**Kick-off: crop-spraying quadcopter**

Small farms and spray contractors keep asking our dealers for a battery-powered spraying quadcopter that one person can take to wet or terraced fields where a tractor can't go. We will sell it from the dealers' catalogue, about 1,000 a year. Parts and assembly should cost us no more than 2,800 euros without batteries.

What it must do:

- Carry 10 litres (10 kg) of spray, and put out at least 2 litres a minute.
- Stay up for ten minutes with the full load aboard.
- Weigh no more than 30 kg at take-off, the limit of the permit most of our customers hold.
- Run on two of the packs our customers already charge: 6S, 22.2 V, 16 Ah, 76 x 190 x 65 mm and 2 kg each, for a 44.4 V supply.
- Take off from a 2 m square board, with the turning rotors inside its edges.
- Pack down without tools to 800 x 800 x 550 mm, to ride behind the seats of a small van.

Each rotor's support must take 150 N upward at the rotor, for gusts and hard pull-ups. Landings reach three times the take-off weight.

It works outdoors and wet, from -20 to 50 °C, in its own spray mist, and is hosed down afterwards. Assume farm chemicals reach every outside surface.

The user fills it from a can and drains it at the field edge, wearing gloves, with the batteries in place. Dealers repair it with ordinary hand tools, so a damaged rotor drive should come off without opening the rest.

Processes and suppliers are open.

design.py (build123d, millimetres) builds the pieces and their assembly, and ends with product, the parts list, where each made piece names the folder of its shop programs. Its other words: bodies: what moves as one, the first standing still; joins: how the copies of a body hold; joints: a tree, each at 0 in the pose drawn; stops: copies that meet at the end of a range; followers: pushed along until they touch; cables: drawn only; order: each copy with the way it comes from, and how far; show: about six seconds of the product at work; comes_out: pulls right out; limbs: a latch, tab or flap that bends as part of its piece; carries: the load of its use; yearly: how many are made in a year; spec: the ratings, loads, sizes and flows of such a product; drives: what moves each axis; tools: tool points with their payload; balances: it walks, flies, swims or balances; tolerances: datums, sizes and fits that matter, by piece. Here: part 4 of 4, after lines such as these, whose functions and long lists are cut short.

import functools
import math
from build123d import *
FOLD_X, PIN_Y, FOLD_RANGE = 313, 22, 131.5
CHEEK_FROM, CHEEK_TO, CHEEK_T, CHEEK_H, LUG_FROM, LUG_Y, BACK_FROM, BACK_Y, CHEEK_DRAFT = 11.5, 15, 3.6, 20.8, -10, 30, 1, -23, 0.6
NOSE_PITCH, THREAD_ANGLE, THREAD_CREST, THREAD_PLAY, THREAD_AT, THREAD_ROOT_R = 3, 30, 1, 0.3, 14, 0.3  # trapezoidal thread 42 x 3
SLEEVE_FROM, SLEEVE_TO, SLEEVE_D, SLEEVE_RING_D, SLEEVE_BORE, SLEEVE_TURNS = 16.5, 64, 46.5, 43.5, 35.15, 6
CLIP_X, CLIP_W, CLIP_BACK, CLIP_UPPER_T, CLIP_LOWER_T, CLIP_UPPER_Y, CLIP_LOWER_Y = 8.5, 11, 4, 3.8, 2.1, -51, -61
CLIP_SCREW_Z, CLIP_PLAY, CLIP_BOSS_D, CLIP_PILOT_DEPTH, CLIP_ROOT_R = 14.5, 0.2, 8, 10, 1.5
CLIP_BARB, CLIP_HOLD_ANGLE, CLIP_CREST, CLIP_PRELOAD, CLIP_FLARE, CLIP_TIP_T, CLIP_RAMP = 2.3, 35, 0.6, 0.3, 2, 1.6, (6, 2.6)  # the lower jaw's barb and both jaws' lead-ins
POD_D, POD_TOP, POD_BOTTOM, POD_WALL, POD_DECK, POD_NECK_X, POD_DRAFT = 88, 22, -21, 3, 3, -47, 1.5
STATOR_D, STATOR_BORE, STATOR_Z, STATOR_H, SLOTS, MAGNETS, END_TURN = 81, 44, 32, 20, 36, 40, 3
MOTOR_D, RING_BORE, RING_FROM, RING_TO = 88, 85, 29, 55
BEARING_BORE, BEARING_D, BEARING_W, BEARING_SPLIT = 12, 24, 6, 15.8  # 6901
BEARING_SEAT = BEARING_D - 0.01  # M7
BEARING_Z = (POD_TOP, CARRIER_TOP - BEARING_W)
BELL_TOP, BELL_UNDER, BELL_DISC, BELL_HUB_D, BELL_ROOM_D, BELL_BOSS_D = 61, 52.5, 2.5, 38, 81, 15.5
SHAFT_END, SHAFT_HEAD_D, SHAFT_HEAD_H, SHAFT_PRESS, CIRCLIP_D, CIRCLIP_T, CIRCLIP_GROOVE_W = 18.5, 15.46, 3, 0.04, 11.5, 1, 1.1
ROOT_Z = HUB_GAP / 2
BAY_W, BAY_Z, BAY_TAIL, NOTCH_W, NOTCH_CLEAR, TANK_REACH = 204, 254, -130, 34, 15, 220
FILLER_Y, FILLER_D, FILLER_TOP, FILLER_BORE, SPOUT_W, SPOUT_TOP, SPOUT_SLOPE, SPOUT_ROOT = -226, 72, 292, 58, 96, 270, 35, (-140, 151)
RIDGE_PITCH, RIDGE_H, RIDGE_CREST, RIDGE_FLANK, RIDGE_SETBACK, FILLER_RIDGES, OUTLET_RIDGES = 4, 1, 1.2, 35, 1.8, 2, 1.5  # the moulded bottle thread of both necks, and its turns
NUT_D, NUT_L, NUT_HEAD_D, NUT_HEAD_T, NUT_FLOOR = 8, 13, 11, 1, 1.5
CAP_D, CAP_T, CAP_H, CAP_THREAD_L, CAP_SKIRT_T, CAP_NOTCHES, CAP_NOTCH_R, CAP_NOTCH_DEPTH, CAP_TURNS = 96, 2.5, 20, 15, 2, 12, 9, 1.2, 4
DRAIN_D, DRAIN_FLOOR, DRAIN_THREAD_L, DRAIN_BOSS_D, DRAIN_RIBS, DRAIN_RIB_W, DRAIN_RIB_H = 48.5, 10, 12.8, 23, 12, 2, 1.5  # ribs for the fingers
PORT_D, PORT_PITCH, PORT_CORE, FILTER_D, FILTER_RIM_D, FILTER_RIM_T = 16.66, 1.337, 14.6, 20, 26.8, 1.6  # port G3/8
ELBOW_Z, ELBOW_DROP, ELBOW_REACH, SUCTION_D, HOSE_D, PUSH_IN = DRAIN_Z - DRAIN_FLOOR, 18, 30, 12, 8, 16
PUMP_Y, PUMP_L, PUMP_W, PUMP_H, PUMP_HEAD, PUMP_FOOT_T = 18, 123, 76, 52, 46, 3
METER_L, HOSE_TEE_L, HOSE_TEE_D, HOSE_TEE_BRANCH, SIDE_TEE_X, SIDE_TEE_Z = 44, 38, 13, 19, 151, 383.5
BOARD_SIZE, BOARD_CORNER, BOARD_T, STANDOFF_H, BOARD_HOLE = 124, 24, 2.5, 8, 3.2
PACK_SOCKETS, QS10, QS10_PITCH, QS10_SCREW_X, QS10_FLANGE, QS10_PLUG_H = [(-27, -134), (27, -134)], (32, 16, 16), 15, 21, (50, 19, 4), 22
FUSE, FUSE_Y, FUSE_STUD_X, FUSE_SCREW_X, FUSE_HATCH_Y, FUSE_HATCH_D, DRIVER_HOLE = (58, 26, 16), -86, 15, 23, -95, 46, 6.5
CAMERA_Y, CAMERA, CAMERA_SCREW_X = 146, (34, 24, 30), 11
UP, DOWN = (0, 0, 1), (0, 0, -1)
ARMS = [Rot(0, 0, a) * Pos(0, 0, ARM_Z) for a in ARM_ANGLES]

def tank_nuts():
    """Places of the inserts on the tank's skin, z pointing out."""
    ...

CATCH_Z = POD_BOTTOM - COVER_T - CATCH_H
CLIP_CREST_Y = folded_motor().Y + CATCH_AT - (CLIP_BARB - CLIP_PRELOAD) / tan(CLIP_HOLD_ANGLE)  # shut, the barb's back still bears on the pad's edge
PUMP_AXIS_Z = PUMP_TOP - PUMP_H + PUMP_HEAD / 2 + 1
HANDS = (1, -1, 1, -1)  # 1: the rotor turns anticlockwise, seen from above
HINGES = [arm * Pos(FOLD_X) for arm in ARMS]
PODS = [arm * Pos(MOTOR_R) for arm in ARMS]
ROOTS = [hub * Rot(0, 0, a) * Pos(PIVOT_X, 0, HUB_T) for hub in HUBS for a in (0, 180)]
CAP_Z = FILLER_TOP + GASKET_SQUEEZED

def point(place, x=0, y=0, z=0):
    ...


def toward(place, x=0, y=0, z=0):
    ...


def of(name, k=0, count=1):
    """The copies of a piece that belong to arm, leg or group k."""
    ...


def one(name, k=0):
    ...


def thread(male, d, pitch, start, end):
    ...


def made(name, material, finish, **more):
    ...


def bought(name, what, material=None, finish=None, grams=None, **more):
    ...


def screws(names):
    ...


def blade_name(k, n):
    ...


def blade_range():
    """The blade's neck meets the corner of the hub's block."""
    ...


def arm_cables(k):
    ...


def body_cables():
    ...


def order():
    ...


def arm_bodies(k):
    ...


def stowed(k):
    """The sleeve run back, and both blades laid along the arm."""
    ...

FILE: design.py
def arm_joints(k):
    arm, n = f"arm {k + 1}", k + 1
    return [{"name": f"fold {n}", "type": "hinge", "on": "frame", "moves": arm, "at": point(HINGES[k], y=PIN_Y), "axis": UP, "range": [0, FOLD_RANGE], "after": stowed(k),
             "holds_by": [one("Outer hinge", k), one("Inner hinge", k)]},  # drawn together by the lock sleeve
            {"name": f"lock {n}", "type": "screw", "on": arm, "moves": f"sleeve {n}", "at": point(HINGES[k], SLEEVE_FROM), "axis": toward(ARMS[k], 1), "pitch": NOSE_PITCH, "range": [0, 360 * SLEEVE_TURNS], "comes_out": True,
             "holds_by": [one("Sleeve ring", k), one("Arm tube", k)]},
            {"name": f"rotor {n}", "type": "hinge", "on": arm, "moves": f"rotor {n}", "at": point(PODS[k], z=STATOR_Z), "axis": UP},
            *({"name": f"blade pivot {n}{'ab'[b]}", "type": "hinge", "on": f"rotor {n}", "moves": f"blade {n}{'ab'[b]}", "at": point(ROOTS[2 * k + b], z=ROOT_Z), "axis": UP,
               "range": [-blade_range(), blade_range()], "holds_by": [one("Blade washer", 4 * k + 2 * b), blade_name(k, b)]} for b in (0, 1))]


def arm_stops(k):
    return [{"joint": f"fold {k + 1}", "at": 0, "between": [one("Outer hinge", k), one("Inner hinge", k)]},
            {"joint": f"fold {k + 1}", "at": FOLD_RANGE, "between": [one("Motor mount", k), one("Arm clip", (k + 1) % 4)]},
            *({"joint": f"blade pivot {k + 1}{'ab'[b]}", "at": s * blade_range(), "between": [blade_name(k, b), one("Propeller hub", k)]} for b in (0, 1) for s in (-1, 1))]


def clip_jaw(k):
    """The clip's lower jaw, which the mount cover of the arm before presses down until the barb springs up behind its pad."""
    root, middle = BACK_Y - CLIP_BACK - CLIP_ROOT_R, CATCH_Z - CLIP_PLAY - CLIP_LOWER_T / 2
    bend = math.degrees(math.asin(CLIP_BARB / (root - CLIP_CREST_Y)))
    return {"name": f"clip jaw {k + 1}", "of": one("Arm clip", k), "box": [[-CLIP_W, CLIP_LOWER_Y - 1, middle - 4], [CLIP_W, root, middle + 5]],
            "at": point(HINGES[k], CLIP_X, root, middle), "axis": toward(ARMS[k], 1), "range": [0, round(bend + 0.1, 1)]}


def arm_joins(k):
    pairs = [("Inner hinge", "Arm stub", "glue"), ("Outer hinge", "Arm tube", "glue"), ("Motor mount", "Arm tube", "clamp"), ("Arm lamp", "Motor mount", "glue"), ("Speed controller", "Mount cover", "glue"),
             ("Motor stator", "Stator carrier", "glue"), ("Motor rotor", "Rotor bell", "glue"), ("Motor shaft", "Rotor bell", "press"), ("Shaft circlip", "Motor shaft", "snap"), ("Arm collar", "Arm stub", "press"),
             ("Stub bung", "Arm stub", "press"), ("Phase grommet", "Motor mount", "snap"), ("Controller plug", "Speed controller", "press"), ("Phase plug", "Speed controller", "press"),
             ("Stub hose tie", "Arm stub", "tie"), ("Drive socket", "Drive plug", "press"), ("Tank bracket cap", "Leg", "clamp"), ("Tank bracket base", "Leg", "clamp")]
    joins = [[one(a, k), one(b, k), how] for a, b, how in pairs] + [[one("Drive socket", k), "Distribution board-1", "solder"], [one("Arm collar", k), "Side wall-1", "glue"]]
    joins += [[c, one(host, k), how] for name, count, host, how in (("Hose tie", 2, "Arm tube", "clamp"), ("Bearing outer ring", 2, "Stator carrier", "press"),
                                                                    ("Bearing inner ring", 2, "Motor shaft", "press"), ("Tube rivet", 2, "Outer hinge", "stake"), ("Signal plug", 2, "Speed controller", "press")) for c in of(name, k, count)]
    joins += [[c, other, "clamp"] for tee, cross in ((k, "Skid"), (k + 4, "Side brace")) for c in of("Tee half", tee, 2) for other in (one("Leg", k), one(cross, k // 2))]
    return joins + [[one(name, k), one("Skid", k // 2), "press"] for name in ("Skid sleeve", "Skid plug")]


ALU, CAST, STAINLESS, NYLON, EPDM = "aluminium 6061-T6", "aluminium A380", "stainless steel 303", "PA6-GF30", "rubber EPDM"
PLATE = "aluminium 7075-T6"
BLACK, ANODISED, PAINTED = "black plastic", "#2a2a2c anodised aluminium", "#2a2a2c paint"
MOTOR = "frameless brushless outrunner motor 8120, 100 KV, 12S, 36 slots and 40 magnets, sensorless"
PUMP, NOZZLE, HOSE_TEE = "diaphragm pump 5 l/min 3.5 bar with brushless motor and driver, 12S version, 36 to 60 V 150 W, IP67", "spray nozzle 110-015 with anti-drip valve, 8 mm push-in inlet", "push-in tee for 8 mm hose, 10 bar"
XT90_PLUG = "XT90 plug with angled hood, 90 A briefly, 45 A lasting"
SPIN = {f"rotor {k + 1}": hand * 2880 for k, hand in enumerate(HANDS)} | {"pump": 2880}
STOWED = {joint: value for k in range(4) for joint, value in stowed(k).items()}

product = {
    "name": "Agricultural spraying quadcopter drone, 10 litres",
    "yearly": 1000,
    "pieces": {
        **made("Canopy", "ASA", "#e60012 plastic"), **made("Lower plate", PLATE, ANODISED), **made("Upper plate", PLATE, ANODISED), **made("Side wall", "PA6", BLACK),
        **made("Canopy seal", "foam", "black rubber"), **made("Arm collar", EPDM, "black rubber"), **made("Stub bung", EPDM, "black rubber"),
        **made("Clamp base", ALU, ANODISED), **made("Clamp cap", ALU, ANODISED), **made("Arm stub", "aluminium 6063-T6", ANODISED),
        **made("Inner hinge", NYLON, "#3a3a3c plastic"), **made("Outer hinge", CAST, PAINTED),
        **made("Lock sleeve", ALU, ANODISED), **made("Arm clip", NYLON, "#5a5a5c plastic"),
        **made("Motor mount", CAST, PAINTED), **made("Mount cover", CAST, PAINTED), **made("Nozzle rod", ALU, ANODISED),
        **made("Stator carrier", ALU, ANODISED), **made("Rotor bell", ALU, "#606063 anodised aluminium"), **made("Motor shaft", STAINLESS, "stainless steel"),
        **made("Propeller hub", ALU, ANODISED), **made("Hub plate", ALU, ANODISED), **made("Blade bush", STAINLESS, "stainless steel"),
        **made("Leg socket", CAST, PAINTED), **made("Leg", ALU, ANODISED), **made("Skid", ALU, ANODISED), **made("Side brace", ALU, ANODISED), **made("Skid sleeve", "foam", "black rubber"),
        **made("Tee half", NYLON, BLACK), **made("Tank bracket cap", NYLON, BLACK), **made("Tank bracket base", NYLON, BLACK),
        **made("Tank", "HDPE", "white plastic"),
        **made("Filler neck", "HDPE", "white plastic"), **made("Outlet neck", "HDPE", "white plastic"), **made("Filler cap", "PP", "#3a3a3c plastic"),
        **made("Outlet cap", "acetal (POM)", "white plastic", threads=[thread(False, PORT_D, PORT_PITCH, (0, 0, DRAIN_FLOOR), (0, 0, 0))]),
        **made("Filler gasket", EPDM, "black rubber"), **made("Battery tray", "PP", BLACK), **made("Distribution board", "FR4", BLACK),
        **bought("Arm tube", "roll-wrapped carbon fibre tube 35 x 32, 300 long, glass ply inside and out, jig-drilled, cut edges sealed", "carbon fibre", "#202020 plastic", 74),
        **bought("Tube rivet", "stainless blind rivet 4 x 8, dome, grip 2.5 to 4.5", "stainless steel 304", "blackened steel", 1.3, set=True),
        **bought("Motor stator", MOTOR, "electrical steel M270-35A", "steel", 250), **bought("Stator winding", MOTOR, "copper", "copper", 120), **bought("Motor rotor", MOTOR, "steel", "blackened steel", 135),
        **bought("Bearing outer ring", "BEARING 6901"), **bought("Bearing inner ring", "BEARING 6901"),
        **bought("Shaft circlip", "shaft circlip DIN 471 12 x 1, groove 11.5 x 1.1", "stainless steel 420", "stainless steel", 0.5),
        **bought("Speed controller", "brushless speed controller 80 A 12S, field-oriented, potted, with sealed XT90, phase and signal sockets and a 12 V 0.5 A lamp output", "epoxy", BLACK, 80),
        **bought("Controller plug", XT90_PLUG, "PA6", "yellow plastic", 10),
        **bought("Phase plug", "keyed three-pole plug, 4.5 mm bullet contacts, with angled hood, 90 A briefly, 45 A lasting", "PA6", "yellow plastic", 13),
        **bought("Signal plug", "sealed signal plug with angled hood, 2 A", "PA6", BLACK, 1), **bought("Arm lamp", "LED navigation lamp 12 mm, 12 V 1 W", "PC", "clear", 3),
        **bought("Propeller blade CCW", "folding propeller blade 34 x 10.2 inch, CCW, carbon-filled nylon", NYLON, "#262628 plastic", 90),
        **bought("Propeller blade CW", "folding propeller blade 34 x 10.2 inch, CW, carbon-filled nylon", NYLON, "#262628 plastic", 90),
        **bought("Blade washer", "acetal friction washer 10.2 x 19 x 0.5", "acetal (POM)", BLACK, 0.16),
        **bought("Sleeve ring", "ORING 35x1.5", EPDM), **bought("Outlet ring", "ORING 29x2", EPDM), **bought("Stub hose tie", "black UV-proof hose tie, 3.6 wide, closed round a 35 octagon and an 8 hose", "PA6", BLACK, 0.6),
        **bought("Nozzle body", NOZZLE, "acetal (POM)", BLACK, 32), **bought("Nozzle tip", NOZZLE, "acetal (POM)", "green plastic", 5), **bought("Hose tie", "black UV-proof hose tie, 3.6 wide, closed round a 35 tube and an 8 hose", "PA6", BLACK, 0.6),
        **bought("Skid plug", "ribbed end plug for tube dia. 19 x 1-2, wide head", "rubber", "black rubber", 4),
        **bought("Tank nut", "flanged heat-set insert M4 for polyethylene, closed end, knurled and barbed, stainless", "stainless steel 304", "stainless steel", 4.3,
                 threads=[thread(False, 4, 0.7, (0, 0, NUT_HEAD_T), (0, 0, NUT_HEAD_T + NUT_FLOOR + 0.5 - NUT_L))]),
        **bought("Strainer", "filler strainer basket 56 mm, 40 mesh", "PP", "white plastic", 9), **bought("Outlet filter", "thimble filter 20 mm, 80 mesh", "PP", "white plastic", 2),
        **bought("Vent plug", "snap-in breather vent 12 mm", "PP", "#3a3a3c plastic", 1),
        **bought("Outlet elbow", "push-in elbow G3/8, 12 mm tube, 10 bar", "PBT", BLACK, 35, threads=[thread(True, PORT_D, PORT_PITCH, (0, 0, 0), (0, 0, 8))]),
        **bought("Inlet elbow", "plug-in elbow, 12 mm stem and 12 mm tube, 10 bar", "PBT", BLACK, 14), **bought("Suction hose", "polyurethane hose 12 x 9", "TPU", "clear", 16, tube=SUCTION_D),
        **{key: value for side in ("Right", "Left") for key, value in bought(f"{side} riser hose", f"polyurethane hose 8 x 6, {side.lower()}", "TPU", "clear", 13, tube=HOSE_D).items()},
        **bought("Pump housing", PUMP, NYLON, BLACK, 300), **bought("Pump rotor", PUMP, "stainless steel 304", "steel", 90), **bought("Flow meter", "turbine flow sensor 0.3 to 6 l/min, 5 V", "acetal (POM)", BLACK, 35),
        **bought("Hose tee", HOSE_TEE, "PBT", BLACK, 10), **bought("Release collar", HOSE_TEE, "acetal (POM)", "#5a4ad8 plastic", 0.3),
        **bought("Battery", "lithium polymer battery 6S 22.2 V 16 Ah 25C with protection and thermistor", "lithium polymer", BLACK, 2000),
        **bought("Battery strap", "hook-and-loop battery strap 25 x 500 with buckle", "fabric", "black fabric", 14),
        **bought("Battery socket", "QS10-S anti-spark panel socket, 180 A lasting, 300 A briefly", "PA6", BLACK, 32, threads=[thread(False, 3, 0.5, (s * QS10_SCREW_X, 0, 0), (s * QS10_SCREW_X, 0, QS10_FLANGE[2])) for s in (-1, 1)]),
        **bought("Main fuse", "bolt-down fuse MIDI 175 A 58 V in its covered holder", "PBT", BLACK, 35, threads=[thread(False, 4, 0.7, (s * FUSE_SCREW_X, 0, 0), (s * FUSE_SCREW_X, 0, 9)) for s in (-1, 1)]),
        **bought("Battery plug", "QS10-S anti-spark plug, 180 A lasting, 300 A briefly", "PA6", BLACK, 30), **bought("Drive socket", "XT90 board socket, 90 A briefly, 45 A lasting", "PA6", "yellow plastic", 7),
        **bought("Drive plug", XT90_PLUG, "PA6", "yellow plastic", 10), **bought("Auxiliary socket", "XT30 board socket, 15 A", "PA6", "yellow plastic", 1),
        **bought("Auxiliary plug", "XT30 plug, 15 A", "PA6", "yellow plastic", 1),
        **bought("Standoff", "brass hexagon spacer, 8 long, tapped M3 through", "brass", "brass", 1.41, threads=[thread(False, 3, 0.5, (0, 0, z), (0, 0, STANDOFF_H / 2)) for z in (0, STANDOFF_H)]),
        **bought("Flight controller", "flight controller with three IMUs and two barometers, 5 V 3 W", "aluminium", "#303032 anodised aluminium", 87),
        **bought("Power module", "power module 11 to 54 V in, 5 V 3 A out", "aluminium", ANODISED, 41), **bought("Receiver", "2.4 GHz control and telemetry receiver, 5 V", "ABS", BLACK, 17),
        **bought("Satellite antenna", "GNSS antenna with compass, 5 V", "ABS", BLACK, 45), **bought("Status lamp", "LED status lamp module, 5 V", "PC", "clear", 8),
        **bought("Radio antenna", "2.4 GHz stub antenna on SMA bulkhead", "TPU", "black rubber", 6, threads=[thread(True, 6.35, 0.706, (0, 0, 0), (0, 0, 9))]),
        **bought("Antenna nut", "SMA panel nut 1/4-36", "brass", "brass", 0.4, threads=[thread(False, 6.35, 0.706, (0, 0, 0), (0, 0, 2))]),
        **bought("Camera", "FPV camera with video link, 14 to 60 V 5 W", "ABS", BLACK, 50, threads=[thread(False, 3, 0.5, (s * CAMERA_SCREW_X, 0, 0), (s * CAMERA_SCREW_X, 0, -6)) for s in (-1, 1)]),
        **{key: value for name, leads in (("Grommet", "one 3 mm lead"), ("Pump grommet", "one 4 mm and two 2 mm leads"))
           for key, value in bought(name, f"sealing grommet for a 12 mm hole and {leads}", EPDM, "black rubber", 1.2, flexible=True).items()},
        **bought("Phase grommet", "sealing grommet for a 14 mm hole and three 5 mm leads", EPDM, "black rubber", 1.4, flexible=True),
        **bought("Canopy insert", "INSERT M3x4"),
        **bought("Canopy washer", "EPDM sealing washer 3.1 x 7 x 0.6", EPDM, "black rubber", 0.03),
        **screws({"Wall screw": "TAPPING 3.5x13", "Canopy screw": "ISO7380 M3x6", "Clamp bolt": "ISO4762 M4x35", "Clamp screw": "ISO4762 M4x12", "Stub screw": "ISO10642 M3x10", "Hinge screw": "ISO7380 M3x8",
                  "Clip screw": "TAPPING 3.5x13", "Hinge pin": "ISO7380 M6x50", "Hinge nut": "ISO7040 M6", "Pinch screw": "ISO4762 M3x16", "Cover screw": "ISO7380 M3x8", "Motor screw with thread lock": "ISO4762 M4x10",
                  "Key screw": "ISO7380 M4x8", "Hub screw": "ISO4762 M3x30", "Blade bolt": "ISO7380 M5x20", "Rod screw": "ISO7380 M3x25", "Nozzle screw": "TAPPING 2.9x16", "Socket screw": "ISO7380 M4x10", "Leg bolt": "ISO4762 M4x35",
                  "Leg nut": "ISO10511 M4", "Tee screw": "TAPPING 3.5x19", "Bracket screw": "TAPPING 3.5x19", "Tank washer": "ISO7089 M4", "Tank screw": "ISO4762 M4x25", "Pump screw": "ISO4762 M4x12",
                  "Tray screw with thread lock": "ISO4762 M4x12", "Battery socket screw": "ISO7380 M3x6", "Fuse screw": "ISO7380 M4x10", "Board screw": "ISO7380 M3x6", "Camera screw": "ISO7380 M3x8"})},
    "bodies": {"frame": ["Lower plate-1"], **{name: members for k in range(4) for name, members in arm_bodies(k).items()}, "pump rotor": ["Pump rotor-1"], "cap": ["Filler cap-1", "Vent plug-1", "Filler gasket-1"]},
    # Hub screws, clamp bolts and the hinge, pinch, key, cover, rod, stub, clamp, socket, fuse and tank screws go in with thread lock too.
    # The blade bolts are thread-locked and drawn up until a blade swings under 5 to 10 N at its tip.
    # Bungs, battery sockets, key screws and tube rivets are bedded in sealant, and each mount's neck in jointing compound.
    "joins": [*(join for k in range(4) for join in arm_joins(k)),
              *([c, "Tank-1", "press"] for c in of("Tank nut", 0, len(tank_nuts()))), *([c, "Side wall-1", "press"] for c in of("Canopy insert", 0, 6)),
              *([c, "Lower plate-1", "snap"] for c in ("Pump grommet-1", *of("Grommet", 0, 2))),
              *([c, "Distribution board-1", "solder"] for c in of("Auxiliary socket", 0, 3)), *([one("Auxiliary plug", k), one("Auxiliary socket", k), "press"] for k in range(3)),
              *([one("Battery plug", k), one("Battery socket", k), "press"] for k in range(2)), *([c, "Lower plate-1", "glue"] for c in ("Power module-1", "Receiver-1", "Status lamp-1")),
              *([strap, c, "tie"] for strap in of("Battery strap", 0, 2) for c in ("Battery-1", "Battery-2", "Battery tray-1")),
              ["Flight controller-1", "Distribution board-1", "glue"], ["Satellite antenna-1", "Upper plate-1", "glue"], ["Vent plug-1", "Filler cap-1", "snap"],
              ["Suction hose-1", "Outlet elbow-1", "press"], ["Suction hose-1", "Inlet elbow-1", "press"], ["Inlet elbow-1", "Pump housing-1", "press"],
              ["Flow meter-1", "Pump housing-1", "press"], ["Hose tee-1", "Flow meter-1", "press"], ["Strainer-1", "Filler neck-1", "rests"],
              ["Filler neck-1", "Tank-1", "weld"], ["Outlet neck-1", "Tank-1", "weld"], ["Outlet filter-1", "Outlet cap-1", "press"], ["Outlet ring-1", "Outlet cap-1", "press"],
              *([f"{side} riser hose-1", one("Hose tee", k), "press"] for side, n in (("Right", 1), ("Left", 2)) for k in (0, n)),
              *([f"{side} riser hose-1", f"Release collar-{n}", "press"] for side, collars in (("Right", (2, 6)), ("Left", (1, 9))) for n in collars)],
    "joints": [*(joint for k in range(4) for joint in arm_joints(k)),
               {"name": "pump", "type": "hinge", "on": "frame", "moves": "pump rotor", "at": [PUMP_L / 2, PUMP_Y, PUMP_AXIS_Z], "axis": [1, 0, 0]},
               {"name": "filler", "type": "screw", "on": "frame", "moves": "cap", "at": [0, FILLER_Y, CAP_Z], "axis": UP, "pitch": RIDGE_PITCH, "range": [0, 360 * CAP_TURNS], "comes_out": True}],
    "limbs": [clip_jaw(k) for k in range(4)],
    "followers": [{"joint": f"clip jaw {k + 1}", "between": [f"clip jaw {k + 1}", one("Mount cover", (k - 1) % 4)], "toward": -1} for k in range(4)],
    "stops": [stop for k in range(4) for stop in arm_stops(k)],
    "drives": [*({"joint": f"rotor {k + 1}", "by": [one("Motor stator", k), one("Motor rotor", k)], "rated": 3, "peak": 6.5, "speed": 3900 * 6} for k in range(4)),
               {"joint": "pump", "by": ["Pump housing-1", "Pump rotor-1"], "rated": 0.25, "peak": 0.4, "speed": 3500 * 6}],
    "tools": [{"on": "Tank-1", "at": [0, 0, BAY_Z], "payload_kg": 10}],
    "balances": True,
    # Main rail: two 6S packs in series, 44.4 V (50.4 V full, 42 V at landing), 75 A in hover and 259 A briefly, by anti-spark QS10 plugs (180 A, 300 A briefly) and 6 AWG leads to the distribution board.
    #   The link between the two packs runs through the main fuse, 175 A, which is the weakest link and too small for the full 259 A: one of 300 A or more must replace it.
    #   Each rotor, 31 A rated and 64 A at full thrust: two 10 AWG leads through the arm with an XT90 plug (45 A, 90 A briefly) at each end, the 80 A controller,
    #   a three-pole plug of the same rating and three 10 AWG phase leads to the stator.
    #   No brake; the controller needs no encoder.
    #   Pump, 3.6 A at 42 V: a fused XT30 socket, a two-core cable to the driver in its housing. Camera, 0.1 A, and power module, 0.4 A: a fused XT30 socket each.
    # 12 V rails: each speed controller's lamp output, 0.5 A, feeds the lamp in its mount, 0.1 A, by a plugged two-core lead.
    # 5 V rail: from the power module, 3 A, to the flight controller, which feeds the receiver, the satellite antenna, the status lamp and the flow sensor through their signal cables.
    #   The flight controller commands each speed controller and the pump by a signal cable of its own.
    # Stop: there is no button. The radio disarms the motors, and pulling either battery plug opens the main rail.
    "cables": [*(cable for k in range(4) for cable in arm_cables(k)), *body_cables()],
    "order": order(),
    "show": [{"move": SPIN, "seconds": 2.5, "steady": True}, {"move": STOWED, "seconds": 0.9}, {"move": {f"fold {k + 1}": FOLD_RANGE for k in range(4)}, "seconds": 1.1},
             {"move": {f"fold {k + 1}": 0 for k in range(4)}, "seconds": 1.1}, {"move": dict.fromkeys(STOWED, 0), "seconds": 0.7}],
    "spec": {"grams": 17000, "size": [None, None, 490], "volts": 44.4, "watts": 3300, "run_hours": 0.17, "use": "outdoor, wet", "celsius": [-20, 50], "rpm": 2640,
             "flows": [{"of": "water", "bar": 0, "in": [0, FILLER_Y, FILLER_TOP - 5], "out": [SIDE_TEE_X, HOSE_TEE_L / 2 - 2, SIDE_TEE_Z], "bore": 5}],
             "loads": [{"on": "Motor mount-1", "newtons": 150, "way": UP, "at": point(PODS[0], z=POD_TOP)}, {"in": "Right riser hose-1", "bar": 3.5},
                       {"on": "Blade bush-1", "newtons": 2800, "way": toward(ROOTS[0], 1), "at": point(ROOTS[0], z=ROOT_Z)}]},
    "tolerances": {"Motor shaft": {"features": [{"at": [BEARING_BORE / 2, 0, BEARING_Z[1]], "size": "js6", "ra": 0.8}, {"at": [(BEARING_BORE + SHAFT_PRESS) / 2, 0, RING_TO], "size": "js6"},
                                                {"at": [SHAFT_HEAD_D / 2, 0, BELL_TOP + 1], "size": "h7"}]},
                   "Stator carrier": {"features": [{"at": [BEARING_SEAT / 2, 0, z + BEARING_W / 2], "size": "JS7", "ra": 0.8} for z in BEARING_Z]},
                   "Rotor bell": {"features": [{"at": [BEARING_BORE / 2, 0, RING_TO], "size": "H7"}]}},
    "carries": [{"on": ["Tank-1"], "newtons": 98}],
}
